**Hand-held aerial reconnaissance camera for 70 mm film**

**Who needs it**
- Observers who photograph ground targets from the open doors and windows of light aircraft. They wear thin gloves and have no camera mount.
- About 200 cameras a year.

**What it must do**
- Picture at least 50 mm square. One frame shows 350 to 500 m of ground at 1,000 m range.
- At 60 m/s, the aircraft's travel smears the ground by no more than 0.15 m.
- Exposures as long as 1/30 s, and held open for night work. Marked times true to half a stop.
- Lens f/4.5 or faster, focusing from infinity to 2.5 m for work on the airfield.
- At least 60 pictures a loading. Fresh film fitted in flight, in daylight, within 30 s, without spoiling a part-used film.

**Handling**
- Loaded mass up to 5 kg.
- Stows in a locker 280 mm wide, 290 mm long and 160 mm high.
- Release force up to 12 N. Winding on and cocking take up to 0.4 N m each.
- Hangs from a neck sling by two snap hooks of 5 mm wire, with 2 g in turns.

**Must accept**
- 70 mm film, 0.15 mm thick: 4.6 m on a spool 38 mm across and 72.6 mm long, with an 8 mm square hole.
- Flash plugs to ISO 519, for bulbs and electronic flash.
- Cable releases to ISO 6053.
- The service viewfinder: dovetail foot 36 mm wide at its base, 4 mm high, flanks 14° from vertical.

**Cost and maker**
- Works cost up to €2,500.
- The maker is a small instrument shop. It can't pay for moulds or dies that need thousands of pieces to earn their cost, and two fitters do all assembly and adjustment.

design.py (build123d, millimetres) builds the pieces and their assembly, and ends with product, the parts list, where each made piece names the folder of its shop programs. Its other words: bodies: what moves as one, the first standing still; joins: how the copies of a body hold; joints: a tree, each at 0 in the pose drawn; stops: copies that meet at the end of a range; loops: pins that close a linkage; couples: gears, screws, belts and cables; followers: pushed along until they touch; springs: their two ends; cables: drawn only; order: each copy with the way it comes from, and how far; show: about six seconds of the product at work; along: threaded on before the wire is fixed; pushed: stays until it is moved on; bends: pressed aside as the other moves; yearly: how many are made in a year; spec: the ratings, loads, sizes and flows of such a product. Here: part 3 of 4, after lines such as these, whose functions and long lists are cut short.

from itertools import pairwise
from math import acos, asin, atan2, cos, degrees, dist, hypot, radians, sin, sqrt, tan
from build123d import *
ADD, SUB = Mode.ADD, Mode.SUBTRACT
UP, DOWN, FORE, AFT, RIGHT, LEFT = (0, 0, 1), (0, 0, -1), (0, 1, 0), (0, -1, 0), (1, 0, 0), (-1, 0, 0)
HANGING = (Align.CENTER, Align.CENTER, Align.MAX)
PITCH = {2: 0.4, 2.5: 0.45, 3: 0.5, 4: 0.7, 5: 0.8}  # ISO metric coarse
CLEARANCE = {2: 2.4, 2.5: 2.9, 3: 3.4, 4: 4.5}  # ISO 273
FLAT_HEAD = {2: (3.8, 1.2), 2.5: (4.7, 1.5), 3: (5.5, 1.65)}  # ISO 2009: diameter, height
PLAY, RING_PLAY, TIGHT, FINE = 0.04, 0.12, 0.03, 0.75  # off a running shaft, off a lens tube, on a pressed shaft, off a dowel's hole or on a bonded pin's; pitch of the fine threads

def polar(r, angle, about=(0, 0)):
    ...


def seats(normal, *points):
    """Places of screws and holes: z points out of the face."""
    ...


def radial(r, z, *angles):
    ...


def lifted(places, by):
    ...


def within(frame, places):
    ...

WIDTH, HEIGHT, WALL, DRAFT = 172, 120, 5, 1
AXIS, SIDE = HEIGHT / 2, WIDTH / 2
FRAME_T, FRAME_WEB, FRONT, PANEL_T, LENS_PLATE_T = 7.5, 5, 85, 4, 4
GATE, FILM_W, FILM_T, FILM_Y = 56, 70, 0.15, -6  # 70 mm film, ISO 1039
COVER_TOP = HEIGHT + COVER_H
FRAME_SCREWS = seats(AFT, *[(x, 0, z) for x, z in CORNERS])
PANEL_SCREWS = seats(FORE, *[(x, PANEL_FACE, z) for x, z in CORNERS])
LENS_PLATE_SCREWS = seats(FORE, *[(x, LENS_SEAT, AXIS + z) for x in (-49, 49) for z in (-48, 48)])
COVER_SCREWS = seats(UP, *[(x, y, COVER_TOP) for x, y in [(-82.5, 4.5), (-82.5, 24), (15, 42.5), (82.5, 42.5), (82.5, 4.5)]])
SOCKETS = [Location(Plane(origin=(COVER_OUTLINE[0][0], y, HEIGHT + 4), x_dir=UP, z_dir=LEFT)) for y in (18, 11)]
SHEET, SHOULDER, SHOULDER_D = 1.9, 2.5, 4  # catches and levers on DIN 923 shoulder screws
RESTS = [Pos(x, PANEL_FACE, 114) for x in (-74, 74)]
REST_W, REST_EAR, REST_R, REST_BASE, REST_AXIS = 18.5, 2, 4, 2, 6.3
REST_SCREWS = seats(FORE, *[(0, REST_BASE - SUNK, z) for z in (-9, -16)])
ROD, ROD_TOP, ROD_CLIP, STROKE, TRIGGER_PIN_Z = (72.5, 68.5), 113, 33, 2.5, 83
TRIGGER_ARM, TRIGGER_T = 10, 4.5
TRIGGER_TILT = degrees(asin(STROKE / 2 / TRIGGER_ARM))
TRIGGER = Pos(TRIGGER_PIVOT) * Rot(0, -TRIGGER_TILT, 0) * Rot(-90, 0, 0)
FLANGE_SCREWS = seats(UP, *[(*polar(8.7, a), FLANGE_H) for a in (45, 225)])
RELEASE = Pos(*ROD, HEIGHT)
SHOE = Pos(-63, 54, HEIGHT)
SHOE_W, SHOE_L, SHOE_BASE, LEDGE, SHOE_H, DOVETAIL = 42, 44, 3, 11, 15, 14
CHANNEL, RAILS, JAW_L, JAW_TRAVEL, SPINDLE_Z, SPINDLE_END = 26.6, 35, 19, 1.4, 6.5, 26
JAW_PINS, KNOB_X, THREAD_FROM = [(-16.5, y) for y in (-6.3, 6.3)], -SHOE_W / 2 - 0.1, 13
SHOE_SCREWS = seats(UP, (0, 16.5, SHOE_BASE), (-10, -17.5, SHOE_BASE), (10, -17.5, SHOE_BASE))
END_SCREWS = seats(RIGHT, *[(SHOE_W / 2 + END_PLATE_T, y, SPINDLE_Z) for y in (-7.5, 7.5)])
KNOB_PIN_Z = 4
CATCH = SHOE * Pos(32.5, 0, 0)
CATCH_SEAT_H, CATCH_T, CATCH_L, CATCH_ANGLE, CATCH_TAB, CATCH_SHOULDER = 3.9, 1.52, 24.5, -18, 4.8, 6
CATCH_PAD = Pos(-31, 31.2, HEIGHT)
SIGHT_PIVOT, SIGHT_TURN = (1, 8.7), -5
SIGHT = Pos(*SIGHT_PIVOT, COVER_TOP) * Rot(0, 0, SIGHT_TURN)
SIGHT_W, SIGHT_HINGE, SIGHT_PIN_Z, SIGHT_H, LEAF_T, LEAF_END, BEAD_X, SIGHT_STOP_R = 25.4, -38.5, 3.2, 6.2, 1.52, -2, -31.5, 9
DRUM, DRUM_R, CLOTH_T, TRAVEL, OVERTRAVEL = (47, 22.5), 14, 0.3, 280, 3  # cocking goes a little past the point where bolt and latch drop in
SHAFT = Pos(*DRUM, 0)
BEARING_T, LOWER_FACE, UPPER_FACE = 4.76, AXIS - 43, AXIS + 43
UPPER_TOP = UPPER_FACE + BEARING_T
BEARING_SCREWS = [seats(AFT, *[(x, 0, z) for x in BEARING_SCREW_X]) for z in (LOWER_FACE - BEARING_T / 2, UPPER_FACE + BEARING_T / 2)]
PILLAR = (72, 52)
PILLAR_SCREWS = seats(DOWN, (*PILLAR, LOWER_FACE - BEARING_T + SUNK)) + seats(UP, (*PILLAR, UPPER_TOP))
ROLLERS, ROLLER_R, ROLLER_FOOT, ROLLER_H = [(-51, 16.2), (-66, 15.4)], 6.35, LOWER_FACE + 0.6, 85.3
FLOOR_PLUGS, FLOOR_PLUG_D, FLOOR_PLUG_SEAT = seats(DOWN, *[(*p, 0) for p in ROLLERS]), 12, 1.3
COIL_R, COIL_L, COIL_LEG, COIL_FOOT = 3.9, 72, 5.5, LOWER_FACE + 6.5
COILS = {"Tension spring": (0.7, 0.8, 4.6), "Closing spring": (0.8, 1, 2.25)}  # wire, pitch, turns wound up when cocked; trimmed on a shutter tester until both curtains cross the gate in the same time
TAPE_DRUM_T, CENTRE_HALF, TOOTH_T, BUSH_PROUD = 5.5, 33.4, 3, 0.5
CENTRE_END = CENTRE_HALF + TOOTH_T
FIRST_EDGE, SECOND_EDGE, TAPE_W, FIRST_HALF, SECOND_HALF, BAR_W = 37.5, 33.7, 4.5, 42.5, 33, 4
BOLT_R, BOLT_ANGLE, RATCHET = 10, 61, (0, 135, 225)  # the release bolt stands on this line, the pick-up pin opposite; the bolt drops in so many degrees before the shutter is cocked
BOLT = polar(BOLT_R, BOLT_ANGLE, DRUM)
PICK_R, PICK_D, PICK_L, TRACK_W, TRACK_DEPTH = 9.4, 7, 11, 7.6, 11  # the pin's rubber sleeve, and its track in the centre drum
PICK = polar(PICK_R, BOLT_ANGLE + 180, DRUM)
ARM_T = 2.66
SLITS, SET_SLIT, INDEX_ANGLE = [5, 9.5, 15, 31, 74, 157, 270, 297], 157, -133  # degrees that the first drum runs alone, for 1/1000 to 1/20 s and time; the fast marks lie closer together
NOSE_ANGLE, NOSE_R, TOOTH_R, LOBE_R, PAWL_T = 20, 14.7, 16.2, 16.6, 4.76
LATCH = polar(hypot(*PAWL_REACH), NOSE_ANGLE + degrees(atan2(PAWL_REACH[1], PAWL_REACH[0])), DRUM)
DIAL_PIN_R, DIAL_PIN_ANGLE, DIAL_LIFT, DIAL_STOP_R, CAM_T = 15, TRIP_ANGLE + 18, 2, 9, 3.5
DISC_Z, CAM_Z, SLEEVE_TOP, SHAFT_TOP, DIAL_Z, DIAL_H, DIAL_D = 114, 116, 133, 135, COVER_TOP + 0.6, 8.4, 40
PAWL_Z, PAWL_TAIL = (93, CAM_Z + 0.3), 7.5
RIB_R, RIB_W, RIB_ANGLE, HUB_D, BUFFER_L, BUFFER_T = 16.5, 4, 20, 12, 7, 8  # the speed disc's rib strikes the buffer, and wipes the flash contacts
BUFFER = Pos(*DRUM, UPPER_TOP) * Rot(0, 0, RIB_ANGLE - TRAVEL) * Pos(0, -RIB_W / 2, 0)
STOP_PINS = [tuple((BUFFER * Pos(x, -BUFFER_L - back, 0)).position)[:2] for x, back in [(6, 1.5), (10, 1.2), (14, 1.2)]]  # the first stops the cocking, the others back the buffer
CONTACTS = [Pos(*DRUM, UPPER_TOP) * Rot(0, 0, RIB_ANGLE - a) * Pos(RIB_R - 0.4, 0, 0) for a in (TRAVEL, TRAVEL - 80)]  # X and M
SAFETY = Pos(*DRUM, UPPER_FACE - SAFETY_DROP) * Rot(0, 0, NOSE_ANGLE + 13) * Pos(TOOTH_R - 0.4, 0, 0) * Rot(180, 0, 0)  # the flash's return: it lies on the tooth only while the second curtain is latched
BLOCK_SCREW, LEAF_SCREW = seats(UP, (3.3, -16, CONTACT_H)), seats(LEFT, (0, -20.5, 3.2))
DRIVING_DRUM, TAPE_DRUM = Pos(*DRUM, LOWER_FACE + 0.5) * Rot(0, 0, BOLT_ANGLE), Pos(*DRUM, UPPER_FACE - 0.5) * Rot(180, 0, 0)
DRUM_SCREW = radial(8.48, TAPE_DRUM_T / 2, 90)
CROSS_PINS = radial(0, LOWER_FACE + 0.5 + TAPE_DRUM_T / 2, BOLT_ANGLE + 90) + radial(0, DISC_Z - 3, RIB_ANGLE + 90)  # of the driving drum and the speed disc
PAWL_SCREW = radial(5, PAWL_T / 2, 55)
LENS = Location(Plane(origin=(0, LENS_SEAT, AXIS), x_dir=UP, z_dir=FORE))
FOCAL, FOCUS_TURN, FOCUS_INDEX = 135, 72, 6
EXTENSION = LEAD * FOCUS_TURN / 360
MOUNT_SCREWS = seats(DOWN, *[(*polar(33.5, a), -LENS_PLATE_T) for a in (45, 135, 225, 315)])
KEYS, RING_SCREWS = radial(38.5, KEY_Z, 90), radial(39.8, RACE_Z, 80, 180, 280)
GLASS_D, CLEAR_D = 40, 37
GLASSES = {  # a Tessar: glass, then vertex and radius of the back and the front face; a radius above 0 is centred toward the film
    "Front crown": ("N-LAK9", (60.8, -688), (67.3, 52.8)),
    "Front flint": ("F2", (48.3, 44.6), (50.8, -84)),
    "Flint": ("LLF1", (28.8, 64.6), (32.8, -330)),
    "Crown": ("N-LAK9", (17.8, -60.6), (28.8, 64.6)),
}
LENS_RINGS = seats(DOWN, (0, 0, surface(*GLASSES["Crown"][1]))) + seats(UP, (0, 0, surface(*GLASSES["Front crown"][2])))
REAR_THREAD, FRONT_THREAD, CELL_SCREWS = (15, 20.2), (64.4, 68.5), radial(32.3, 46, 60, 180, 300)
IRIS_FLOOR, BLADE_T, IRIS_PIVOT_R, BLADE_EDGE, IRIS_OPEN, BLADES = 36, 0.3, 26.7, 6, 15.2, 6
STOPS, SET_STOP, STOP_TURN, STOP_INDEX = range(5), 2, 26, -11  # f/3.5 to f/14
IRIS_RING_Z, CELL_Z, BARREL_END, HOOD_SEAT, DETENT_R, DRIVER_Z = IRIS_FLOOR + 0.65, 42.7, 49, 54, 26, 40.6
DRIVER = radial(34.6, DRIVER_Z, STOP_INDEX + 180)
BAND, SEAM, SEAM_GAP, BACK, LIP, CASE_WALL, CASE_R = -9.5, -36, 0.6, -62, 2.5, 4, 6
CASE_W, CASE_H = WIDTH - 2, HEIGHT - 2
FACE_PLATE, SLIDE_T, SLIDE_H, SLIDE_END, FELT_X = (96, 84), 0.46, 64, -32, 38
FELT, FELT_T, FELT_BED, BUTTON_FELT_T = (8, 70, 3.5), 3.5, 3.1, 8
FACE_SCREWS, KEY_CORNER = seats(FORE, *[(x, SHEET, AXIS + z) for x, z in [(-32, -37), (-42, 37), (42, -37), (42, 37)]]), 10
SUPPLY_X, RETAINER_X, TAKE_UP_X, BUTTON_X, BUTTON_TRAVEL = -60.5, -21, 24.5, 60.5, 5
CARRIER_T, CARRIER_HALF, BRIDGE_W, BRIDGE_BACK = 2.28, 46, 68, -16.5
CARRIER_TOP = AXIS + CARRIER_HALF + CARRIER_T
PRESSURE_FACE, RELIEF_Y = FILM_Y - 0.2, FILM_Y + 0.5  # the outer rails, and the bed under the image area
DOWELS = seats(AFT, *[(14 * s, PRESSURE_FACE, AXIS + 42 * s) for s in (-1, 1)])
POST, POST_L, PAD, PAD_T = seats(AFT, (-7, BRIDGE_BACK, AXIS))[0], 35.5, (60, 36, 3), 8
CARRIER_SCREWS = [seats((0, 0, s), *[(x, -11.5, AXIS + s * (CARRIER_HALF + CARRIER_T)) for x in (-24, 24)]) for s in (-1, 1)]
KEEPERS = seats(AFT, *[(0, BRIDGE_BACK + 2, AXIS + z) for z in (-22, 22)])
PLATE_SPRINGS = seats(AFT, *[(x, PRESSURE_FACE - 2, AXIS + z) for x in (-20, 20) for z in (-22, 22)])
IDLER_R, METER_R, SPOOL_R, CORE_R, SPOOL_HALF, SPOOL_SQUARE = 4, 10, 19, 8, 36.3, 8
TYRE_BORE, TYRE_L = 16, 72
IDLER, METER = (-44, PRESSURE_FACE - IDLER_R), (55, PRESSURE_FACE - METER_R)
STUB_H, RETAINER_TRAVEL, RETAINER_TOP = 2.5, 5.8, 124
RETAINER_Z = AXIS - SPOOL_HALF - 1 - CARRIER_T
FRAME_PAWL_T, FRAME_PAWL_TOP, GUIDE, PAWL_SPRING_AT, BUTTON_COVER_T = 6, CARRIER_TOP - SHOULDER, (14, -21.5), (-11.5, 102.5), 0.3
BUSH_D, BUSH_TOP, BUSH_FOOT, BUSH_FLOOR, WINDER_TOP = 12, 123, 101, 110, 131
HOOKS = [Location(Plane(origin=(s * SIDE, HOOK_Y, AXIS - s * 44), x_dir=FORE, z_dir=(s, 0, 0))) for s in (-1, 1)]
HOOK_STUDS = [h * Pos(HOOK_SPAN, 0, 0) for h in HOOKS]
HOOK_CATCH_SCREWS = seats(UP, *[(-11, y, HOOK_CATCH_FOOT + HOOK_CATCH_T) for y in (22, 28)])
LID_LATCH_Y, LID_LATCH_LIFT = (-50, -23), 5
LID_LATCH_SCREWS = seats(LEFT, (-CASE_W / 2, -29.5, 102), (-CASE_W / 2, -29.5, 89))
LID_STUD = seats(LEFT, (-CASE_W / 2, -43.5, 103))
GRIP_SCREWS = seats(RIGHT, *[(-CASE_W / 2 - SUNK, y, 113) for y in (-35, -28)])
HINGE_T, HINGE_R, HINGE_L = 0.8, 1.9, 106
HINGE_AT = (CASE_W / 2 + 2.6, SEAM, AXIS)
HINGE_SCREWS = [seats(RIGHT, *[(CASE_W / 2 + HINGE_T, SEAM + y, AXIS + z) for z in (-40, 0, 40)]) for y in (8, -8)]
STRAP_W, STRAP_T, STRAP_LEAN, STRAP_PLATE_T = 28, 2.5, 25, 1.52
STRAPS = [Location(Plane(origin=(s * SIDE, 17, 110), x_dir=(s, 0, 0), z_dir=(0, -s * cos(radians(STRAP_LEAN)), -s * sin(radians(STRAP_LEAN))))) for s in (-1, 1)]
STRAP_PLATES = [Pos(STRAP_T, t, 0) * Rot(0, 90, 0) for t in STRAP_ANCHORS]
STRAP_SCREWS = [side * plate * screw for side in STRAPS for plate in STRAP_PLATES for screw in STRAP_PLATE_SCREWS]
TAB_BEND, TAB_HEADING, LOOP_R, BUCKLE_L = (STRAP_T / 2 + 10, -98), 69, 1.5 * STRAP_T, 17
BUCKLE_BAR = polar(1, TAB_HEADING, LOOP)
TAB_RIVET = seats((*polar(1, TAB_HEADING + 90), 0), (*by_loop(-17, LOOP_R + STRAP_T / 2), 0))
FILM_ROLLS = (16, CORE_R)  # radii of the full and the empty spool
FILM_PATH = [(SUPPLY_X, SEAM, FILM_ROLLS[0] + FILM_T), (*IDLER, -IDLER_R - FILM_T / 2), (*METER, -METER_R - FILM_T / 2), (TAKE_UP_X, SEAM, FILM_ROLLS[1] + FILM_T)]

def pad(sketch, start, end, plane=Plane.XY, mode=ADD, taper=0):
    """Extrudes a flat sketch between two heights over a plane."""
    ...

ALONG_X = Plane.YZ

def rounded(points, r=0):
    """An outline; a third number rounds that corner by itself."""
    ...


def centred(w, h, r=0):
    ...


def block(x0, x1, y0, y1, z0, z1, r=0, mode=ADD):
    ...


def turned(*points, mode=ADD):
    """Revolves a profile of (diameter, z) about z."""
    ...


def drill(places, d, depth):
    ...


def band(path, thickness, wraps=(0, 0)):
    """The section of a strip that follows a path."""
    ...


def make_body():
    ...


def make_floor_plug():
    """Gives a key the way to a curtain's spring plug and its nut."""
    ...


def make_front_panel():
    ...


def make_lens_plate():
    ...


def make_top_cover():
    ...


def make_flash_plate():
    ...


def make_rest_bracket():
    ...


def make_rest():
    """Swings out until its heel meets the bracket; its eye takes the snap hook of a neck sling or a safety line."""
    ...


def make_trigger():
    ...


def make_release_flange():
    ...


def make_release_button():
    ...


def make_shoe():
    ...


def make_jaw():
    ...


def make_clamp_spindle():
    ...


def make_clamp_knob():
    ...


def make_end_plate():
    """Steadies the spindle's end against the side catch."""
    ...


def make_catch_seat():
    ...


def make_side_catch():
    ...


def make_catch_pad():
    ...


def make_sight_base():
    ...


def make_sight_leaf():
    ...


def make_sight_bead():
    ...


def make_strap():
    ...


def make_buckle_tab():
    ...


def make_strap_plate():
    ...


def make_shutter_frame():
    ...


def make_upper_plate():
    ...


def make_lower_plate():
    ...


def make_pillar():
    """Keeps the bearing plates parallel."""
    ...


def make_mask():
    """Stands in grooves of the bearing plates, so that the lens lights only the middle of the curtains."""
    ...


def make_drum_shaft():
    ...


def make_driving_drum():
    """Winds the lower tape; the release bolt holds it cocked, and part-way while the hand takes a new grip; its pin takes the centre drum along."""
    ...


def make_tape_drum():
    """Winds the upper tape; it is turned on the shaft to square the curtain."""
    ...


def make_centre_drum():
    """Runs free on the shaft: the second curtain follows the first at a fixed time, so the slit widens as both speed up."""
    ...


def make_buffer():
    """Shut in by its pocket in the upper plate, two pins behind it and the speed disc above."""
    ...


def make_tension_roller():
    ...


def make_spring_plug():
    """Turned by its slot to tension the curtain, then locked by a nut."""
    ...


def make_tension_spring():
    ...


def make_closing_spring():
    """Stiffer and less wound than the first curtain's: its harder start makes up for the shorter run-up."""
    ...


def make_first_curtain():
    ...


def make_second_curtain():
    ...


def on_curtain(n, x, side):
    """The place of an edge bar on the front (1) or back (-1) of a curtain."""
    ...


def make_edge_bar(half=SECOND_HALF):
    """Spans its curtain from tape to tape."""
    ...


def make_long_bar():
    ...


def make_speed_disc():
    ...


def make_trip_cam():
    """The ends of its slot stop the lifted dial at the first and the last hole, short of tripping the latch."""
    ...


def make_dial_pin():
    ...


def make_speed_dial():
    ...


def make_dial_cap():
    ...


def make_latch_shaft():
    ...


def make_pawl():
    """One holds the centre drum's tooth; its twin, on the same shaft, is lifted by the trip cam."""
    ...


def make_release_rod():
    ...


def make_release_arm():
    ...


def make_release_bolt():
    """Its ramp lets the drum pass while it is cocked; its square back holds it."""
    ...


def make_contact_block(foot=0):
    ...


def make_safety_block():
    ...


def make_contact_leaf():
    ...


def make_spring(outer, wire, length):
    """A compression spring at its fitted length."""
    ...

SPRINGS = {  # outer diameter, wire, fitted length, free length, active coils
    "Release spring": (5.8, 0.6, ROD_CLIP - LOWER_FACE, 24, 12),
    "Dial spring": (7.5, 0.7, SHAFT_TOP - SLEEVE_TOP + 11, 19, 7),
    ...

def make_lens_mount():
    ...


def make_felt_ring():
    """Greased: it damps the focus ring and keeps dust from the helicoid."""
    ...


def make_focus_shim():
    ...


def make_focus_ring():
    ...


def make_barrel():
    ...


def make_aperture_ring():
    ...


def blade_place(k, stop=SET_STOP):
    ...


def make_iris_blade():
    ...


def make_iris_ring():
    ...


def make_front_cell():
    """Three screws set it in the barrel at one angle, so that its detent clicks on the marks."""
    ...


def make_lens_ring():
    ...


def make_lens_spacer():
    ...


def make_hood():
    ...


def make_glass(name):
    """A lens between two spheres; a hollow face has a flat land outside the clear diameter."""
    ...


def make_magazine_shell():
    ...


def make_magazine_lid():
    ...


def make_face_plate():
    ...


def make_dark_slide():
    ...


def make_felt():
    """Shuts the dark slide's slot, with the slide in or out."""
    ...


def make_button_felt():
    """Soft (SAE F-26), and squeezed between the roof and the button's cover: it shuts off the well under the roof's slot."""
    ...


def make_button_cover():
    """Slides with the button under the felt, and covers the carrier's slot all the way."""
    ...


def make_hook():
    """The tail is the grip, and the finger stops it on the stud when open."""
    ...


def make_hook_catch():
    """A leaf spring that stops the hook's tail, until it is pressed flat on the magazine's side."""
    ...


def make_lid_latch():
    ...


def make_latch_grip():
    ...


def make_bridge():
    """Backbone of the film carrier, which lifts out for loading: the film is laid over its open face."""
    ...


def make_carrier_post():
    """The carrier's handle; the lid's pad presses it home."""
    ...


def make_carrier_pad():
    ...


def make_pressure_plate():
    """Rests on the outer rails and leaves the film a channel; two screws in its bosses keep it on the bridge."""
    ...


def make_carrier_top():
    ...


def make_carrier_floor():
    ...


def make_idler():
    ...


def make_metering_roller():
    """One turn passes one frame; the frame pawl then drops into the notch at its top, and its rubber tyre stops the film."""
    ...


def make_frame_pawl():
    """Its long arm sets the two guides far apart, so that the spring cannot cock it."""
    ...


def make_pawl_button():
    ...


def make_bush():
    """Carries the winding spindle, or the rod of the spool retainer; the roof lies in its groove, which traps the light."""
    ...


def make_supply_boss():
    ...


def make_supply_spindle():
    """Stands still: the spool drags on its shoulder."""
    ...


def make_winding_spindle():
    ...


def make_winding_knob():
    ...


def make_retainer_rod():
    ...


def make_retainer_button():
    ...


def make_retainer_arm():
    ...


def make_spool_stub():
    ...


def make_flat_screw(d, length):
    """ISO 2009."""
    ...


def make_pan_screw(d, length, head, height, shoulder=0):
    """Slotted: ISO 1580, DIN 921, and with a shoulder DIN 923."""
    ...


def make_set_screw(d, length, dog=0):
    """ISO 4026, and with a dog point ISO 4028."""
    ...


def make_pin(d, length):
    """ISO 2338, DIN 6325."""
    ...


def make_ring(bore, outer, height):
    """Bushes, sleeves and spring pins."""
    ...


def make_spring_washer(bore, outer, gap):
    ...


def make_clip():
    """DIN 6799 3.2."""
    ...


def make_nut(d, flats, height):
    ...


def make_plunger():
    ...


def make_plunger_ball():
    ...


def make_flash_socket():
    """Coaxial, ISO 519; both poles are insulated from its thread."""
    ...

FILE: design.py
def make_hinge_leaf(side):
    """A leaf of the lid's piano hinge, about the pin: side is 1 on the shell, which carries the pin, and -1 on the lid."""
    knuckle, x = HINGE_L / 7, CASE_W / 2 - HINGE_AT[0]
    with BuildPart() as p:
        block(x, x + HINGE_T, side * 2.2, side * 12, -HINGE_L / 2, HINGE_L / 2)
        for k in range(side < 0, 7, 2):
            start, end = k * knuckle - HINGE_L / 2 + 0.05, (k + 1) * knuckle - HINGE_L / 2 - 0.05
            turned((2.1 * (side < 0), start), (2 * HINGE_R, start), (2 * HINGE_R, end), (2.1 * (side < 0), end))
            pad(rounded([(x, side * 2.3), (x + HINGE_T, side * 2.3), (-1.2, side * 0.4), (x, 0)]), start, end)
        if side > 0:
            Cylinder(1, HINGE_L - 0.1)
        drill(within(Pos(HINGE_AT).inverse(), HINGE_SCREWS[side < 0]), CLEARANCE[2], HINGE_T)
    return p.part


def make_spool(wound):
    with BuildPart() as p:
        half = [(0, SPOOL_HALF), (2 * SPOOL_R, SPOOL_HALF), (2 * SPOOL_R, SPOOL_HALF - 0.8), (2 * wound, SPOOL_HALF - 0.8)]
        turned(*half, *[(d, -z) for d, z in half[::-1]])
        pad(centred(SPOOL_SQUARE, SPOOL_SQUARE), -SPOOL_HALF, SPOOL_HALF, mode=SUB)
    return p.part


def make_film():
    """The threaded length, with two turns on each spool."""
    with BuildPart() as p:
        pad(band(FILM_PATH, FILM_T), -FILM_W / 2, FILM_W / 2)
        for x, r in zip((SUPPLY_X, TAKE_UP_X), FILM_ROLLS):
            with Locations((x, SEAM, 0)):
                Cylinder(r + 2 * FILM_T, FILM_W)
                Cylinder(r, FILM_W, mode=SUB)
    return p.part

def make_buckle():
    half = STRAP_W / 2 + 2.5
    with BuildPart() as p:
        with BuildLine(ALONG_X, mode=Mode.PRIVATE) as frame:
            FilletPolyline((0, -half), (BUCKLE_L, -half), (BUCKLE_L, half), (0, half), radius=2.5, close=True)
        sweep(Plane(frame.line @ 0, z_dir=frame.line % 0) * Face(Wire.make_circle(1.5)), frame.line)
        with Locations(*seats(FORE, (0, BUCKLE_L, 0))):
            Cylinder(0.8, BUCKLE_L, align=HANGING)
    return p.part


def make_rivet():
    grip = 2 * STRAP_T + 0.1
    with BuildPart() as p:
        turned((0, 1), (4, 1), (5.5, 0), (3, 0), (3, -grip), (5.5, -grip), (4, -grip - 1), (0, -grip - 1))
    return p.part


# ---------------------------------------------------------------- assembly
def at(places, piece):
    return [place * piece for place in places]


def standing(points, z):
    return [Pos(*p, z) for p in points]


SPINDLE = SHOE * Pos(0, 0, SPINDLE_Z) * Rot(0, 90, 0)
KNOB = SHOE * Pos(KNOB_X, 0, SPINDLE_Z) * Rot(0, -90, 0)
LEVER = CATCH * Pos(0, 0, CATCH_SEAT_H) * Rot(0, 0, CATCH_ANGLE)
REST_PINS = [rest * Pos(0, REST_AXIS, 0) for rest in RESTS]
PAWLS = standing([LATCH], PAWL_Z[0]) + standing([LATCH], PAWL_Z[1])

DIAL = Pos(*DRUM, DIAL_Z)
SPOOLS = standing([(SUPPLY_X, SEAM), (TAKE_UP_X, SEAM)], AXIS)
BUSHES = standing([(RETAINER_X, SEAM), (TAKE_UP_X, SEAM)], 0)
SPRUNG_SCREWS = HOOKS + LID_LATCH_SCREWS + [SIGHT]  # each has a wave washer under its head
PLUNGER = LENS * Pos(DETENT_R, 0, CELL_Z) * Rot(180, 0, 0)
SPRING_SEATS = {
    "Release spring": standing([ROD], LOWER_FACE),
    "Dial spring": standing([DRUM], SLEEVE_TOP - 11),
    "Latch spring": seats(FORE, (LATCH[0] + PAWL_TAIL, FRAME_WEB - 2, PAWL_Z[0] + PAWL_T / 2)),
    "Plate spring": PLATE_SPRINGS,
    "Pawl spring": seats(RIGHT, (BRIDGE_W / 2 - 6, *PAWL_SPRING_AT)),
    "Retainer spring": standing([(RETAINER_X, SEAM)], BUSH_FLOOR),
}


def springs(name):
    return at(SPRING_SEATS[name], make_spring(*SPRINGS[name][:3]))


if __name__ == "__main__":
    clip, shoulder_screw = make_clip(), make_pan_screw(3, 4.5, 7, 1.8, SHOULDER)
    assembly = Compound(children=[
        make_body(),  # Body-1
        *at(FLOOR_PLUGS, make_floor_plug()),  # Floor plug
        make_front_panel(),  # Front panel-1
        *at(PANEL_SCREWS, make_flat_screw(2.5, 10)),  # Panel screw
        make_lens_plate(),  # Lens plate-1
        *at(LENS_PLATE_SCREWS, make_flat_screw(3, 8)),  # Lens plate screw
        make_top_cover(),  # Top cover-1
        *at(COVER_SCREWS, make_flat_screw(2, 12)),  # Cover screw
        Pos(-74, 14.5, COVER_TOP) * make_flash_plate(),  # Flash plate-1
        *at(SOCKETS, make_flash_socket()),  # Flash socket
        *at(RESTS, make_rest_bracket()),  # Rest bracket
        *at([rest * screw for rest in RESTS for screw in REST_SCREWS], make_flat_screw(3, 6)),  # Rest screw
        *at(REST_PINS, make_rest()),  # Rest
        *at([p * Rot(0, 90, 0) * Pos(0, 0, -9) for p in REST_PINS], make_pin(3, 18)),  # Rest pin
        *at([p * Rot(0, a, 0) * Pos(0, 0, REST_W / 2 - REST_EAR - 0.6) for p in REST_PINS for a in (-90, 90)], make_spring_washer(3.2, 7, 0.6)),  # Rest washer
        TRIGGER * Pos(0, 0, 0.05) * make_trigger(),  # Trigger-1
        TRIGGER * shoulder_screw,  # Trigger screw-1
        TRIGGER * Pos(TRIGGER_ARM, 0, TRIGGER_T - 28) * make_pin(2, 28),  # Trigger pin-1
        RELEASE * make_release_flange(),  # Release flange-1
        *at(within(RELEASE, FLANGE_SCREWS), make_flat_screw(2, 10)),  # Flange screw
        RELEASE * make_release_button(),  # Release button-1
        SHOE * make_shoe(),  # Shoe-1
        *at(within(SHOE, SHOE_SCREWS), make_flat_screw(3, 8)),  # Shoe screw
        SHOE * make_jaw(),  # Jaw-1
        *at(within(SHOE, standing(JAW_PINS, 0.4)), make_pin(3, 8)),  # Jaw pin
        SPINDLE * make_clamp_spindle(),  # Clamp spindle-1
        KNOB * make_clamp_knob(),  # Clamp knob-1
        KNOB * radial(-5, KNOB_PIN_Z, 0)[0] * make_ring(0.9, 1.5, 10),  # Knob pin-1
        SHOE * make_end_plate(),  # End plate-1
        *at(within(SHOE, END_SCREWS), make_flat_screw(2, 8)),  # End plate screw
        CATCH * make_catch_seat(),  # Catch seat-1
        LEVER * make_side_catch(),  # Side catch-1
        CATCH * make_pan_screw(3, 4.5, 7, 1.8, CATCH_SHOULDER),  # Catch screw-1
        CATCH_PAD * make_catch_pad(),  # Catch pad-1
        SIGHT * make_sight_base(),  # Sight base-1
        SIGHT * make_sight_leaf(),  # Sight leaf-1
        SIGHT * Pos(BEAD_X, 0, SIGHT_H + LEAF_T) * make_sight_bead(),  # Sight bead-1
        SIGHT * Pos(SIGHT_HINGE, 12, SIGHT_PIN_Z) * Rot(90, 0, 0) * Pos(0, 0, -0.5) * make_ring(1.2, 2, 25),  # Sight pin-1
        SIGHT * Pos(SIGHT_STOP_R, 0, -7) * make_pin(2, 8),  # Sight stop-1
        *at(SPRUNG_SCREWS, shoulder_screw),  # Pivot screw
        *at(lifted(SPRUNG_SCREWS, SHEET) + lifted([LEVER], CATCH_T), Rot(0, 0, 90) * make_spring_washer(4.3, 8, SHOULDER - SHEET)),  # Wave washer
        *at(STRAPS, make_strap()),  # Strap
        *at(STRAPS, make_buckle_tab()),  # Buckle tab
        *at([side * Pos(*BUCKLE_BAR, 0) for side in STRAPS], make_buckle()),  # Buckle
        *at([side * TAB_RIVET[0] for side in STRAPS], make_rivet()),  # Tab rivet
        *at([side * plate for side in STRAPS for plate in STRAP_PLATES], make_strap_plate()),  # Strap plate
        *at(STRAP_SCREWS, make_pan_screw(3, 8, 6, 1.8)),  # Strap screw
        make_shutter_frame(),  # Shutter frame-1
        *at(FRAME_SCREWS, make_flat_screw(2.5, 14)),  # Frame screw
        make_lower_plate(),  # Lower plate-1
        make_upper_plate(),  # Upper plate-1
        *at(BEARING_SCREWS[0] + BEARING_SCREWS[1], make_flat_screw(2.5, 10)),  # Plate screw
        Pos(*PILLAR) * make_pillar(),  # Pillar-1
        *at(PILLAR_SCREWS, make_flat_screw(3, 10)),  # Pillar screw
        make_mask(),  # Mask-1
        SHAFT * make_drum_shaft(),  # Drum shaft-1
        DRIVING_DRUM * make_driving_drum(),  # Driving drum-1
        SHAFT * CROSS_PINS[0] * Pos(0, 0, -12) * make_ring(1.2, 2, 24),  # Drum pin-1
        TAPE_DRUM * make_tape_drum(),  # Tape drum-1
        TAPE_DRUM * DRUM_SCREW[0] * make_set_screw(3, 6),  # Drum screw-1
        Pos(*DRUM, AXIS) * make_centre_drum(),  # Centre drum-1
        *at([Pos(*DRUM, AXIS) * Rot(a, 0, 0) * Pos(0, 0, CENTRE_END + BUSH_PROUD - 5) for a in (180, 0)], make_ring(5, 9, 5)),  # Drum bush
        Pos(*PICK, LOWER_FACE + 0.6) * make_pin(3, 16),  # Pick-up pin-1
        Pos(*PICK, LOWER_FACE + 0.5 + TAPE_DRUM_T) * make_ring(2.9, PICK_D, PICK_L),  # Pick-up sleeve-1
        *at(standing(ROLLERS, ROLLER_FOOT), make_tension_roller()),  # Tension roller
        *at(standing(ROLLERS, LOWER_FACE), make_spring_plug()),  # Spring plug
        *at(standing(ROLLERS, LOWER_FACE - BEARING_T - 2), make_nut(4, 7, 2)),  # Plug nut
        Pos(*ROLLERS[0], COIL_FOOT) * make_tension_spring(),  # Tension spring-1
        Pos(*ROLLERS[1], COIL_FOOT) * make_closing_spring(),  # Closing spring-1
        Pos(0, 0, AXIS) * make_first_curtain(),  # First curtain-1
        Pos(0, 0, AXIS) * make_second_curtain(),  # Second curtain-1
        on_curtain(0, FIRST_EDGE - BAR_W / 2, 1) * make_long_bar(),  # Long bar-1
        on_curtain(1, SECOND_EDGE + BAR_W / 2, -1) * make_edge_bar(),  # Edge bar-1
        SHAFT * make_speed_disc(),  # Speed disc-1
        SHAFT * CROSS_PINS[1] * Pos(0, 0, -HUB_D / 2) * make_ring(1.2, 2, HUB_D),  # Disc pin-1
        *at(standing(STOP_PINS, UPPER_FACE + 0.5), make_pin(3, 10)),  # Stop pin
        BUFFER * make_buffer(),  # Buffer-1
        SHAFT * make_trip_cam(),  # Trip cam-1
        Pos(*polar(DIAL_PIN_R, DIAL_PIN_ANGLE, DRUM), CAM_Z) * make_dial_pin(),  # Dial pin-1
        Pos(*polar(DIAL_STOP_R, RIB_ANGLE, DRUM), CAM_Z + CAM_T - 8) * make_pin(2.5, 8),  # Dial stop-1
        DIAL * make_speed_dial(),  # Speed dial-1
        DIAL * radial(9.48, 2.1, 0)[0] * make_set_screw(3, 4),  # Dial screw-1
        Pos(*DRUM, SHAFT_TOP) * make_dial_cap(),  # Dial cap-1
        *springs("Dial spring"),  # Dial spring
        Pos(*LATCH, 0) * make_latch_shaft(),  # Latch shaft-1
        *at(standing([LATCH], UPPER_FACE - 0.65) + standing([LATCH], UPPER_TOP + 0.05), clip),  # Latch clip
        *at(PAWLS, make_pawl()),  # Pawl
        *at([p * PAWL_SCREW[0] * Pos(0, 0, -0.02) for p in PAWLS], make_set_screw(2.5, 3)),  # Pawl screw
        *springs("Latch spring"),  # Latch spring
        Pos(*ROD, 0) * make_release_rod(),  # Release rod-1
        Pos(0, 0, LOWER_FACE - BEARING_T) * make_release_arm(),  # Release arm-1
        Pos(*BOLT, LOWER_FACE - BEARING_T - ARM_T) * Rot(0, 0, BOLT_ANGLE) * make_release_bolt(),  # Release bolt-1
        Pos(*ROD, ROD_CLIP) * Rot(0, 0, -90) * clip,  # Release clip-1
        *springs("Release spring"),  # Release spring
        *at(CONTACTS, make_contact_block()),  # Contact block
        SAFETY * make_safety_block(),  # Safety block-1
        SAFETY * BLOCK_SCREW[0] * make_flat_screw(2, 14),  # Safety screw-1
        *at([*CONTACTS, SAFETY], make_contact_leaf()),  # Contact leaf
        *at([c * BLOCK_SCREW[0] for c in CONTACTS], make_flat_screw(2, 10)),  # Block screw
        *at([c * LEAF_SCREW[0] for c in [*CONTACTS, SAFETY]], make_pan_screw(2, 5, 4, 1.3)),  # Leaf screw
        LENS * make_focus_shim(),  # Focus shim-1
        LENS * make_lens_mount(),  # Lens mount-1
        *at(within(LENS, MOUNT_SCREWS), make_flat_screw(2.5, 10)),  # Mount screw
        *at(within(LENS, KEYS), make_set_screw(4, 12, 2.2)),  # Guide key
        LENS * make_felt_ring(),  # Felt ring-1
        LENS * make_focus_ring(),  # Focus ring-1
        *at(within(LENS, RING_SCREWS), make_set_screw(4, 6, 1.25)),  # Focus ring screw
        LENS * make_barrel(),  # Barrel-1
        LENS * make_glass("Flint"),  # Flint-1
        LENS * make_glass("Crown"),  # Crown-1
        LENS * make_glass("Front flint"),  # Front flint-1
        LENS * make_lens_spacer(),  # Lens spacer-1
        LENS * make_glass("Front crown"),  # Front crown-1
        *at(within(LENS, LENS_RINGS), make_lens_ring()),  # Lens ring
        *at([LENS * Pos(*polar(IRIS_PIVOT_R, 360 / BLADES * k), IRIS_FLOOR - 2.9) for k in range(BLADES)], make_pin(2, 4)),  # Blade pin
        *at([LENS * blade_place(k) for k in range(BLADES)], make_iris_blade()),  # Iris blade
        LENS * make_iris_ring(),  # Iris ring-1
        LENS * make_aperture_ring(),  # Aperture ring-1

        LENS * DRIVER[0] * make_set_screw(2, 8),  # Driver screw-1
        LENS * make_front_cell(),  # Front cell-1
        *at(within(LENS, CELL_SCREWS), make_flat_screw(2, 6)),  # Cell screw
        PLUNGER * make_plunger(),  # Plunger-1
        PLUNGER * Pos(0, 0, -0.36) * make_plunger_ball(),  # Plunger ball-1
        LENS * make_hood(),  # Hood-1
        make_magazine_shell(),  # Magazine shell-1
        make_magazine_lid(),  # Magazine lid-1
        Pos(HINGE_AT) * make_hinge_leaf(1),  # Shell leaf-1
        Pos(HINGE_AT) * make_hinge_leaf(-1),  # Lid leaf-1

        *at(HINGE_SCREWS[0] + HINGE_SCREWS[1], make_pan_screw(2, 4, 4, 1.3)),  # Hinge screw
        make_face_plate(),  # Face plate-1
        *at(FACE_SCREWS, make_flat_screw(2, 5)),  # Face screw
        Pos(0, 0, AXIS) * make_dark_slide(),  # Dark slide-1
        Pos(FELT_X, -FELT_BED, AXIS) * Rot(-90, 0, 0) * make_felt(),  # Felt-1
        *at(HOOKS, make_hook()),  # Hook
        *at(HOOKS, make_hook_catch()),  # Hook catch
        *at([hook * screw for hook in HOOKS for screw in HOOK_CATCH_SCREWS], make_pan_screw(2, 4, 4, 1.3)),  # Hook catch screw
        *at(HOOK_STUDS + LID_STUD, shoulder_screw),  # Stud
        make_lid_latch(),  # Lid latch-1
        make_latch_grip(),  # Latch grip-1
        *at(GRIP_SCREWS, make_flat_screw(2, 5)),  # Grip screw
        make_bridge(),  # Bridge-1
        *at(lifted(DOWELS, PRESSURE_FACE - BRIDGE_BACK - 14), make_pin(3, 14)),  # Carrier dowel
        POST * make_carrier_post(),  # Carrier post-1
        POST * Pos(0, 0, BRIDGE_BACK - BACK - CASE_WALL) * make_carrier_pad(),  # Carrier pad-1
        make_pressure_plate(),  # Pressure plate-1
        *at(KEEPERS, make_pan_screw(3, 4, 8, 1.8)),  # Keeper screw
        *springs("Plate spring"),  # Plate spring
        make_carrier_floor(),  # Carrier floor-1
        make_carrier_top(),  # Carrier top-1
        *at(CARRIER_SCREWS[0] + CARRIER_SCREWS[1], make_pan_screw(3, 8, 6, 1.8)),  # Carrier screw
        Pos(*IDLER, AXIS) * make_idler(),  # Idler-1
        Pos(*METER, AXIS) * make_metering_roller(),  # Metering roller-1
        Pos(*METER, AXIS - TYRE_L / 2) * make_ring(TYRE_BORE - 0.5, 2 * METER_R, TYRE_L),  # Tyre-1
        make_frame_pawl(),  # Frame pawl-1
        Pos(BUTTON_X, SEAM, FRAME_PAWL_TOP) * make_pawl_button(),  # Pawl button-1
        Pos(BUTTON_X, SEAM, CARRIER_TOP) * make_button_cover(),  # Button cover-1
        Pos(*GUIDE, FRAME_PAWL_TOP) * shoulder_screw,  # Guide screw-1
        *springs("Pawl spring"),  # Pawl spring
        Pos(0, 0, CARRIER_TOP) * make_button_felt(),  # Button felt-1
        *at(BUSHES, make_bush()),  # Bush
        *at(lifted(BUSHES, AXIS + CARRIER_HALF - 4), make_nut(10, 16, 4)),  # Bush nut
        Pos(SUPPLY_X, SEAM, 0) * make_supply_boss(),  # Supply boss-1
        Pos(SUPPLY_X, SEAM, AXIS + SPOOL_HALF) * make_supply_spindle(),  # Supply spindle-1
        Pos(SUPPLY_X, SEAM, BUSH_TOP - 2) * make_pan_screw(4, 20, 8, 2.4),  # Supply screw-1
        BUSHES[1] * make_winding_spindle(),  # Winding spindle-1
        BUSHES[1] * make_winding_knob(),  # Winding knob-1
        BUSHES[1] * Pos(0, 0, BUSH_TOP) * make_spring_washer(8.4, 14.5, 0.8),  # Knob washer-1
        BUSHES[1] * Pos(0, 0, WINDER_TOP + 0.2) * make_pan_screw(3, 6, 8, 1.8),  # Winder screw-1
        BUSHES[0] * make_retainer_rod(),  # Retainer rod-1
        BUSHES[0] * Pos(0, 0, RETAINER_TOP) * make_retainer_button(),  # Retainer button-1
        Pos(0, 0, RETAINER_Z) * make_retainer_arm(),  # Retainer arm-1
        BUSHES[0] * Pos(0, 0, RETAINER_Z - 0.6) * Rot(0, 0, 90) * clip,  # Retainer clip-1
        *at(lifted(SPOOLS, -SPOOL_HALF - 1), make_spool_stub()),  # Spool stub
        *springs("Retainer spring"),  # Retainer spring
        SPOOLS[0] * make_spool(FILM_ROLLS[0]),  # Full spool-1
        SPOOLS[1] * make_spool(FILM_ROLLS[1]),  # Take-up spool-1
        Pos(0, 0, AXIS) * make_film(),  # Film-1
    ])


# ---------------------------------------------------------------- product
HAMMERTONE, GREY, BLACK = "#b3b4a5 paint", "#a6b3b4 paint", "#1d1d21 paint"
ALUMINIUM, CAST, BRASS, STAINLESS, STEEL = "aluminium 6061-T6", "aluminium A356", "brass C360", "stainless steel 303", "alloy steel 42CrMo4"
ALUMINIUM_SHEET, BRASS_SHEET, STAINLESS_SHEET = "aluminium 5052-H32", "brass C260", "stainless steel 304"
ANODISED = "black anodised"
SPRINGY = {"material": "spring steel", "finish": "blackened steel", "flexible": True}
HARDENED, RUBBER = {"material": "bearing steel 100Cr6", "finish": "bright steel"}, {"material": "rubber NBR", "finish": "black rubber"}


def made(material, finish, *names, **more):
    return {name: {"folder": name.lower().replace(" ", "_"), "material": material, "finish": finish, **more} for name in names}


def thread(male, d, pitch, start, end, **more):
    start, end = [(0, 0, p) if isinstance(p, (int, float)) else p for p in (start, end)]
    return {"male": male, "d": d, "pitch": pitch, "from": start, "to": end, **more}


def screws(standard, d, length, *names, finish="bright steel"):
    start = -FLAT_HEAD[d][1] if standard == "ISO 2009" else 0
    return {name: {"bought": f"slotted screw {standard} M{d} x {length}", "material": "stainless steel", "finish": finish, "threads": [thread(True, d, PITCH[d], start, -length)]} for name in names}


def bought(what, *names, **more):
    return {name: {"bought": what, **more} for name in names}


def each(name, *numbers):
    """Copies 1 to n, or m to n."""
    return [f"{name}-{k}" for k in range(numbers[0] if len(numbers) > 1 else 1, numbers[-1] + 1)]


def one(*names):
    return [name + "-1" for name in names]


def xyz(place):
    return tuple(place.position)


def way(place, direction=UP):
    return tuple((place * Pos(direction)).position - place.position)


def joint(kind, name, on, place, axis=UP, travel=None, **more):
    return {"name": name, "type": kind, "on": on, "moves": name, "at": xyz(place), "axis": way(place, axis), **({"range": travel} if travel else {}), **more}


def put(copies, direction=None, travel=30, **more):
    return {"put": one(copies) if isinstance(copies, str) and copies[0] != "@" else [copies] if isinstance(copies, str) else copies, **({"from": direction, "travel": travel} if direction else {}), **more}


def drive(name, places, first=1, travel=25):
    """A step for each screw or pin, along its own axis."""
    return [put([f"{name}-{first + k}"], way(place), travel) for k, place in enumerate(places)]


def group(name, *steps):
    return {"group": name, "steps": list(steps)}


def sprung(n, direction):
    """Wave washer and shoulder screw of a catch."""
    return [put([f"Wave washer-{n}"], direction), put([f"Pivot screw-{n}"], direction)]


def dog_points(length, dog, name):
    return bought(f"set screw with dog point ISO 4028 M4 x {length}", name, material="hardened steel", finish="blackened steel", threads=[thread(True, 4, PITCH[4], dog - length, 0)])


def glass(*names):
    """One order of the optical works: its lenses are matched to a back focus within 0.5 mm."""
    lenses = " cemented to ".join("{} R {} / {}, {:.1f} thick".format(kind, front[1], back[1], front[0] - back[0]) for kind, back, front in map(GLASSES.get, names))
    return bought(f"lens of a matched Tessar set {FOCAL} mm f/3.5, coated, {GLASS_D} across: {lenses}", *names, material="glass", finish="clear glass")


# All screws and nuts are set with locking varnish; seats, threads, the film's rails, and tooth and bore of the centre drum, which carry the flash's current, are masked from the coats.
pieces = {
    **made(CAST, HAMMERTONE, "Body", inside=BLACK, threads=[thread(False, FLOOR_PLUG_D, FINE, (*p, FLOOR_PLUG_SEAT), (*p, WALL)) for p in ROLLERS]),
    **made(CAST, HAMMERTONE, "Magazine shell", "Magazine lid", inside=BLACK),  # panel, cover and frame are matt black inside too
    **made(ALUMINIUM, HAMMERTONE, "Front panel", "Top cover", "Shutter frame", "Latch grip"),
    **made(ALUMINIUM, GREY, "Rest bracket", "Rest", "Trigger", "Release flange", "Jaw", "Sight base"),
    **made(ALUMINIUM, GREY, "Shoe", threads=[thread(False, 5, PITCH[5], (CHANNEL / 2, 0, SPINDLE_Z), (SHOE_W / 2, 0, SPINDLE_Z))]),
    **made(ALUMINIUM, ANODISED, "Lens plate", "Clamp knob", "Sight bead", "Driving drum", "Tape drum", "Centre drum", "Tension roller", "Speed dial", "Aperture ring", "Pressure plate", "Idler", "Metering roller",
           "Supply boss", "Winding knob", "Lens mount", "Focus ring", "Catch seat", "Retainer button", "Pillar", "Lens spacer"),
    **made(ALUMINIUM, ANODISED, "Floor plug", threads=[thread(True, FLOOR_PLUG_D, FINE, -FLOOR_PLUG_SEAT - 1.5, -5.5)]),
    **made(ALUMINIUM, ANODISED, "Bridge", threads=[thread(False, 4, PITCH[4], xyz(POST), xyz(POST * Pos(0, 0, -5.9)))]),
    **made(ALUMINIUM, ANODISED, "Carrier post", threads=[thread(True, 4, PITCH[4], -1.5, -5.5)]),
    **made(ALUMINIUM, ANODISED, "Barrel", threads=[thread(False, 42, FINE, *REAR_THREAD)]),
    **made(ALUMINIUM, ANODISED, "Front cell", threads=[thread(True, 62, FINE, BARREL_END + 0.5, HOOD_SEAT), thread(False, 42, FINE, *FRONT_THREAD)]),
    **made(ALUMINIUM, ANODISED, "Lens ring", threads=[thread(True, 42, FINE, 0, 4)]),
    **made(ALUMINIUM, ANODISED, "Hood", threads=[thread(False, 62, FINE, BARREL_END + 0.3, HOOD_SEAT - 1.5)]),
    **made(ALUMINIUM_SHEET, BLACK, "Flash plate", "Face plate", "Mask"),
    **made(ALUMINIUM_SHEET, GREY, "Catch pad"),
    **made(BRASS, "brass", "Trip cam", "Spool stub", "Supply spindle"),
    **made(BRASS, "brass", "Spring plug", threads=[thread(True, 4, 0.7, -1.5, -BEARING_T - 3.5)]),
    **made(BRASS, "nickel", "Release button"),
    **made(BRASS, "chrome", "Dial cap", threads=[thread(True, 3, 0.5, -1.5, -4.5)]),
    **made(BRASS, BLACK, "Iris ring", "Frame pawl"),
    **made(BRASS, BLACK, "Bush", threads=[thread(True, 10, FINE, BUSH_FOOT, CARRIER_TOP - 1.5)]),
    **made(BRASS, BLACK, "Pawl button", threads=[thread(True, 3, 0.5, -1.5, -4.5)]),
    **made(BRASS_SHEET, BLACK, "Lower plate", "Upper plate", "Carrier floor", "Carrier top"),
    **made(BRASS_SHEET, HAMMERTONE, "End plate"),
    **made(STAINLESS, "stainless steel", "Latch shaft", "Release rod", "Winding spindle", "Retainer rod"),
    **made(STEEL, "blackened steel", "Clamp spindle", threads=[thread(True, 5, PITCH[5], THREAD_FROM, SPINDLE_END)]),
    **made(STEEL, "blackened steel", "Pawl", "Drum shaft", "Release bolt", "Dial pin"),
    **made(STEEL, "nickel", "Speed disc"),
    **made(STAINLESS_SHEET, "stainless steel", "Release arm", "Retainer arm", "Hook", "Strap plate", "Dark slide", "Focus shim"),
    **made(STAINLESS_SHEET, "blackened steel", "Iris blade", "Edge bar", "Long bar", "Button cover"),
    **made(STAINLESS_SHEET, GREY, "Side catch", "Sight leaf"),
    **made(STAINLESS_SHEET, HAMMERTONE, "Lid latch"),
    **made("acetal (POM)", "black plastic", "Contact block", "Safety block"),
    **made("phosphor bronze", "bronze", "Contact leaf", flexible=True),
    **made("spring steel", "blackened steel", "Hook catch", flexible=True),
    **made("spring steel", "bright steel", *SPRINGS),
    **made("spring steel", "bright steel", *COILS, flexible=True),
    **made("fabric", "black fabric", "First curtain", "Second curtain"),  # silk, rubberised on one side
    **made("rubber NBR", "black rubber", "Buffer"),  # 90 Shore A
    **made("leather", "#2b2826 leather", "Strap", "Buckle tab"),
    **made("felt", "black felt", "Felt", "Button felt", "Felt ring"),
    **made("foam", "black rubber", "Carrier pad"),  # closed-cell, about 70 kPa as squeezed
    **screws("ISO 2009", 2, 5, "Face screw", "Grip screw"),
    **screws("ISO 2009", 2, 6, "Cell screw"),
    **screws("ISO 2009", 2, 8, "End plate screw"),
    **screws("ISO 2009", 2, 10, "Flange screw", "Block screw"),
    **screws("ISO 2009", 2, 12, "Cover screw"),
    **screws("ISO 2009", 2, 14, "Safety screw"),
    **screws("ISO 2009", 2.5, 10, "Panel screw", "Plate screw", "Mount screw"),
    **screws("ISO 2009", 2.5, 14, "Frame screw"),
    **screws("ISO 2009", 3, 6, "Rest screw"),
    **screws("ISO 2009", 3, 8, "Lens plate screw", "Shoe screw"),
    **screws("ISO 2009", 3, 10, "Pillar screw"),
    **screws("ISO 1580", 2, 4, "Hinge screw", "Hook catch screw"),
    **screws("ISO 1580", 2, 5, "Leaf screw"),
    **screws("ISO 1580", 3, 8, "Strap screw", "Carrier screw"),
    **screws("ISO 1580", 4, 20, "Supply screw", finish="blackened steel"),
    **screws("DIN 921", 3, 4, "Keeper screw", finish="blackened steel"),
    **screws("DIN 921", 3, 6, "Winder screw", finish="blackened steel"),
    **screws(f"DIN 923, shoulder 4 x {SHOULDER},", 3, 4.5, "Pivot screw", "Trigger screw", "Stud"),
    **screws(f"DIN 923, shoulder 4 x {SHOULDER},", 3, 4.5, "Guide screw", finish="blackened steel"),
    **screws(f"DIN 923, shoulder 4 x {CATCH_SHOULDER},", 3, 4.5, "Catch screw"),
    **bought("ISO4026 M2x8", "Driver screw", finish="blackened steel"),
    **bought("ISO4026 M2.5x3", "Pawl screw"),
    **bought("ISO4026 M3x4", "Dial screw", finish="blackened steel"),
    **bought("ISO4026 M3x6", "Drum screw", finish="blackened steel"),
    **dog_points(6, 1.25, "Focus ring screw"),
    **dog_points(12, 2.2, "Guide key"),
    **bought("hardened dowel pin DIN 6325 2.5 x 8", "Dial stop", **HARDENED),
    **bought("hardened dowel pin DIN 6325 2 x 28", "Trigger pin", **HARDENED),
    **bought("hardened dowel pin DIN 6325 3 x 16", "Pick-up pin", **HARDENED),
    **bought("slotted spring pin ISO 8752 1.5 x 10", "Knob pin", **SPRINGY),
    **bought("slotted spring pin ISO 8752 2 x 12", "Disc pin", **SPRINGY),
    **bought("slotted spring pin ISO 8752 2 x 24", "Drum pin", **SPRINGY),
    **bought("ISO2338 2x4", "Blade pin"),
    **bought("ISO2338 2x8", "Sight stop"),
    **bought("ISO2338 3x8", "Jaw pin"),
    **bought("ISO2338 3x10", "Stop pin"),
    **bought("ISO2338 3x14", "Carrier dowel"),
    **bought("hardened dowel pin DIN 6325 3 x 18", "Rest pin", **HARDENED),
    **bought("curved spring washer 3.2 x 7 x 0.25, 25 N at 0.6", "Rest washer", **SPRINGY),
    **bought("curved spring washer 4.3 x 8 x 0.25, 20 N at 0.6", "Wave washer", **SPRINGY),
    **bought("curved spring washer 8.4 x 14.5 x 0.25, 10 N at 0.8", "Knob washer", **SPRINGY),
    **bought("DIN6799 3.2", "Latch clip", "Release clip", "Retainer clip"),
    **bought("ISO4035 M4", "Plug nut"),
    **bought("panel nut M10 x 0.75, 16 across flats", "Bush nut", material="brass", finish="nickel", threads=[thread(False, 10, FINE, 0, 4)]),
    **bought("rubber tube 2.9 x 7, 90 Shore A, 11 long", "Pick-up sleeve", **RUBBER),
    **bought("ground rubber sleeve for a 16 mm roller, 20 x 72 when fitted, 60 Shore A", "Tyre", **RUBBER),
    **bought("solid rivet 3 x 8, flat head", "Tab rivet", material="copper", finish="nickel"),
    **bought("slotted spring pin ISO 8752 2 x 25", "Sight pin", **SPRINGY),
    **bought("sintered bronze bush 5 x 9 x 5", "Drum bush", material="sintered bronze", finish="bronze"),
    **bought("ball detent screw M3 x 7, slotted, steel, 1.5 to 3 N", "Plunger", material="mild steel", finish="blackened steel", threads=[thread(True, 3, 0.5, -7, 0)]),
    **bought("ball detent screw M3 x 7, slotted, steel, 1.5 to 3 N", "Plunger ball", material="hardened steel", finish="bright steel"),
    **glass("Front crown"),
    **glass("Front flint"),
    **glass("Flint", "Crown"),
    **bought("insulated coaxial flash socket ISO 519 with two solder pins, M4 x 0.5", "Flash socket", material="brass", finish="nickel", threads=[thread(True, 4, 0.5, 0, -4)]),
    **bought("piano hinge 25 x 0.8, 106 long, steel", "Shell leaf", "Lid leaf", material="steel", finish=HAMMERTONE),
    **bought("wire buckle for a 28 mm strap", "Buckle", material="steel", finish="nickel"),
    **bought("empty spool for 70 mm film", "Take-up spool", material="aluminium", finish=BLACK, grams=18),
    **bought("spool with 4.6 m of 70 mm film", "Full spool", material="aluminium", finish=BLACK, grams=78),
    **bought("70 mm film, the threaded length", "Film", material="acetate", finish="#5a4a3a plastic", flexible=True),
}

bodies = {
    "frame": one("Body"),
    "left rest": ["Rest-1"],
    "right rest": ["Rest-2"],
    "jaw": one("Jaw") + each("Jaw pin", 2),
    "clamp": one("Clamp spindle", "Clamp knob", "Knob pin"),
    "catch": one("Side catch"),
    "swivel": one("Sight base"),
    "sight": one("Sight leaf", "Sight bead", "Sight pin"),
    "trigger": one("Trigger", "Trigger pin"),
    "release": one("Release rod", "Release arm", "Release bolt", "Release clip", "Release button"),
    "first drum": one("Drum shaft", "Driving drum", "Drum pin", "Pick-up pin", "Pick-up sleeve", "Tape drum", "Drum screw", "Speed disc", "Disc pin", "Dial stop", "Dial cap"),
    "speed": one("Trip cam", "Dial pin", "Speed dial", "Dial screw"),
    "second drum": one("Centre drum") + each("Drum bush", 2),
    "latch": one("Latch shaft") + each("Latch clip", 2) + each("Pawl", 2) + each("Pawl screw", 2),
    "first roller": ["Tension roller-1"],
    "second roller": ["Tension roller-2"],
    "focus": one("Focus ring") + each("Focus ring screw", 3),
    "barrel": one("Barrel", "Front cell", "Plunger", "Hood", "Lens spacer", *GLASSES) + each("Cell screw", 3) + each("Lens ring", 2) + each("Blade pin", BLADES),
    "aperture": one("Aperture ring", "Iris ring", "Driver screw"),
    "detent": one("Plunger ball"),
    **{f"blade {k}": [f"Iris blade-{k}"] for k in range(1, BLADES + 1)},
    "magazine": one("Magazine shell", "Shell leaf", "Face plate", "Felt") + each("Hinge screw", 3) + each("Face screw", 4) + each("Pivot screw", 4) + each("Wave washer", 4)
    + each("Hook catch", 2) + each("Hook catch screw", 4),
    "carrier": one("Bridge", "Carrier floor", "Carrier top", "Carrier post", "Button felt", "Supply boss", "Supply spindle", "Supply screw", "Knob washer", "Film", "Pawl spring", "Retainer spring")
    + each("Plate spring", 4) + each("Carrier dowel", 2) + each("Carrier screw", 4) + each("Bush", 2) + each("Bush nut", 2),
    "left hook": ["Hook-1"],
    "right hook": ["Hook-2"],
    "dark slide": one("Dark slide"),
    "lid latch": one("Lid latch", "Latch grip") + each("Grip screw", 2),
    "lid": ["Magazine lid-1", "Lid leaf-1", "Stud-3", "Carrier pad-1", *each("Hinge screw", 4, 6)],
    "pressure plate": one("Pressure plate") + each("Keeper screw", 2),
    "wind": one("Take-up spool", "Winding spindle", "Winding knob", "Winder screw"),
    "supply": one("Full spool"),
    "idler": one("Idler"),
    "meter": one("Metering roller", "Tyre"),
    "frame pawl": one("Frame pawl", "Pawl button", "Button cover", "Guide screw"),
    "retainer": one("Retainer rod", "Retainer button", "Retainer arm", "Retainer clip") + each("Spool stub", 2),
}

FIRED, OPEN = {"release": -STROKE}, {"lid latch": LID_LATCH_LIFT, "lid": 90}
joints = [
    *[joint("hinge", name, "frame", p, RIGHT, [0, 90], holds_by=[f"Rest washer-{2 * k}", f"Rest-{k}"]) for k, name, p in zip((1, 2), ("left rest", "right rest"), REST_PINS)],
    joint("slide", "jaw", "frame", SPINDLE, UP, [0, JAW_TRAVEL]),
    joint("hinge", "clamp", "jaw", SPINDLE, UP, [0, 360 * JAW_TRAVEL / PITCH[5]]),
    joint("hinge", "catch", "frame", LEVER, UP, [0, 90], holds_by=["Wave washer-6", "Side catch-1"]),  # with the jaw open; its cam jams sooner as the jaw closes

    joint("hinge", "swivel", "frame", SIGHT, UP, [-90 - SIGHT_TURN, -SIGHT_TURN], holds_by=["Wave washer-5", "Sight base-1"]),
    joint("hinge", "sight", "swivel", SIGHT * Pos(SIGHT_HINGE, 0, SIGHT_PIN_Z), AFT, [0, 90], holds_by=one("Sight pin", "Sight base")),
    joint("hinge", "trigger", "frame", TRIGGER, UP, [0, 2 * TRIGGER_TILT]),
    joint("slide", "release", "frame", RELEASE, UP, [-STROKE, 0]),
    joint("hinge", "first drum", "frame", SHAFT, UP, [-TRAVEL, OVERTRAVEL], after=FIRED),
    joint("turn-slide", "speed", "first drum", DIAL, UP, {"slide": [0, DIAL_LIFT], "turn": [SLITS[0] - SET_SLIT, SLITS[-1] - SET_SLIT]}, after={"speed.slide": DIAL_LIFT}, holds_by=one("Dial pin", "Speed disc")),
    joint("hinge", "latch", "frame", Pos(*LATCH, 0), UP, [-10, 0]),
    joint("hinge", "second drum", "frame", SHAFT, UP, [-TRAVEL, 0], after={**FIRED, "speed.turn": SLITS[-2] - SET_SLIT, "first drum": -TRAVEL}),
    *[joint("hinge", name, "frame", Pos(*p, 0)) for name, p in zip(("first roller", "second roller"), ROLLERS)],
    joint("hinge", "focus", "frame", LENS, UP, [0, FOCUS_TURN], holds_by=one("Felt ring", "Focus ring")),
    joint("slide", "barrel", "frame", LENS, UP, [0, EXTENSION]),
    joint("hinge", "aperture", "barrel", LENS, UP, [-STOP_TURN * SET_STOP, STOP_TURN * SET_STOP], holds_by=one("Plunger ball", "Iris ring")),
    joint("slide", "detent", "barrel", PLUNGER, DOWN, [0, 0.4]),
    *[joint("hinge", f"blade {k + 1}", "barrel", LENS * blade_place(k)) for k in range(BLADES)],
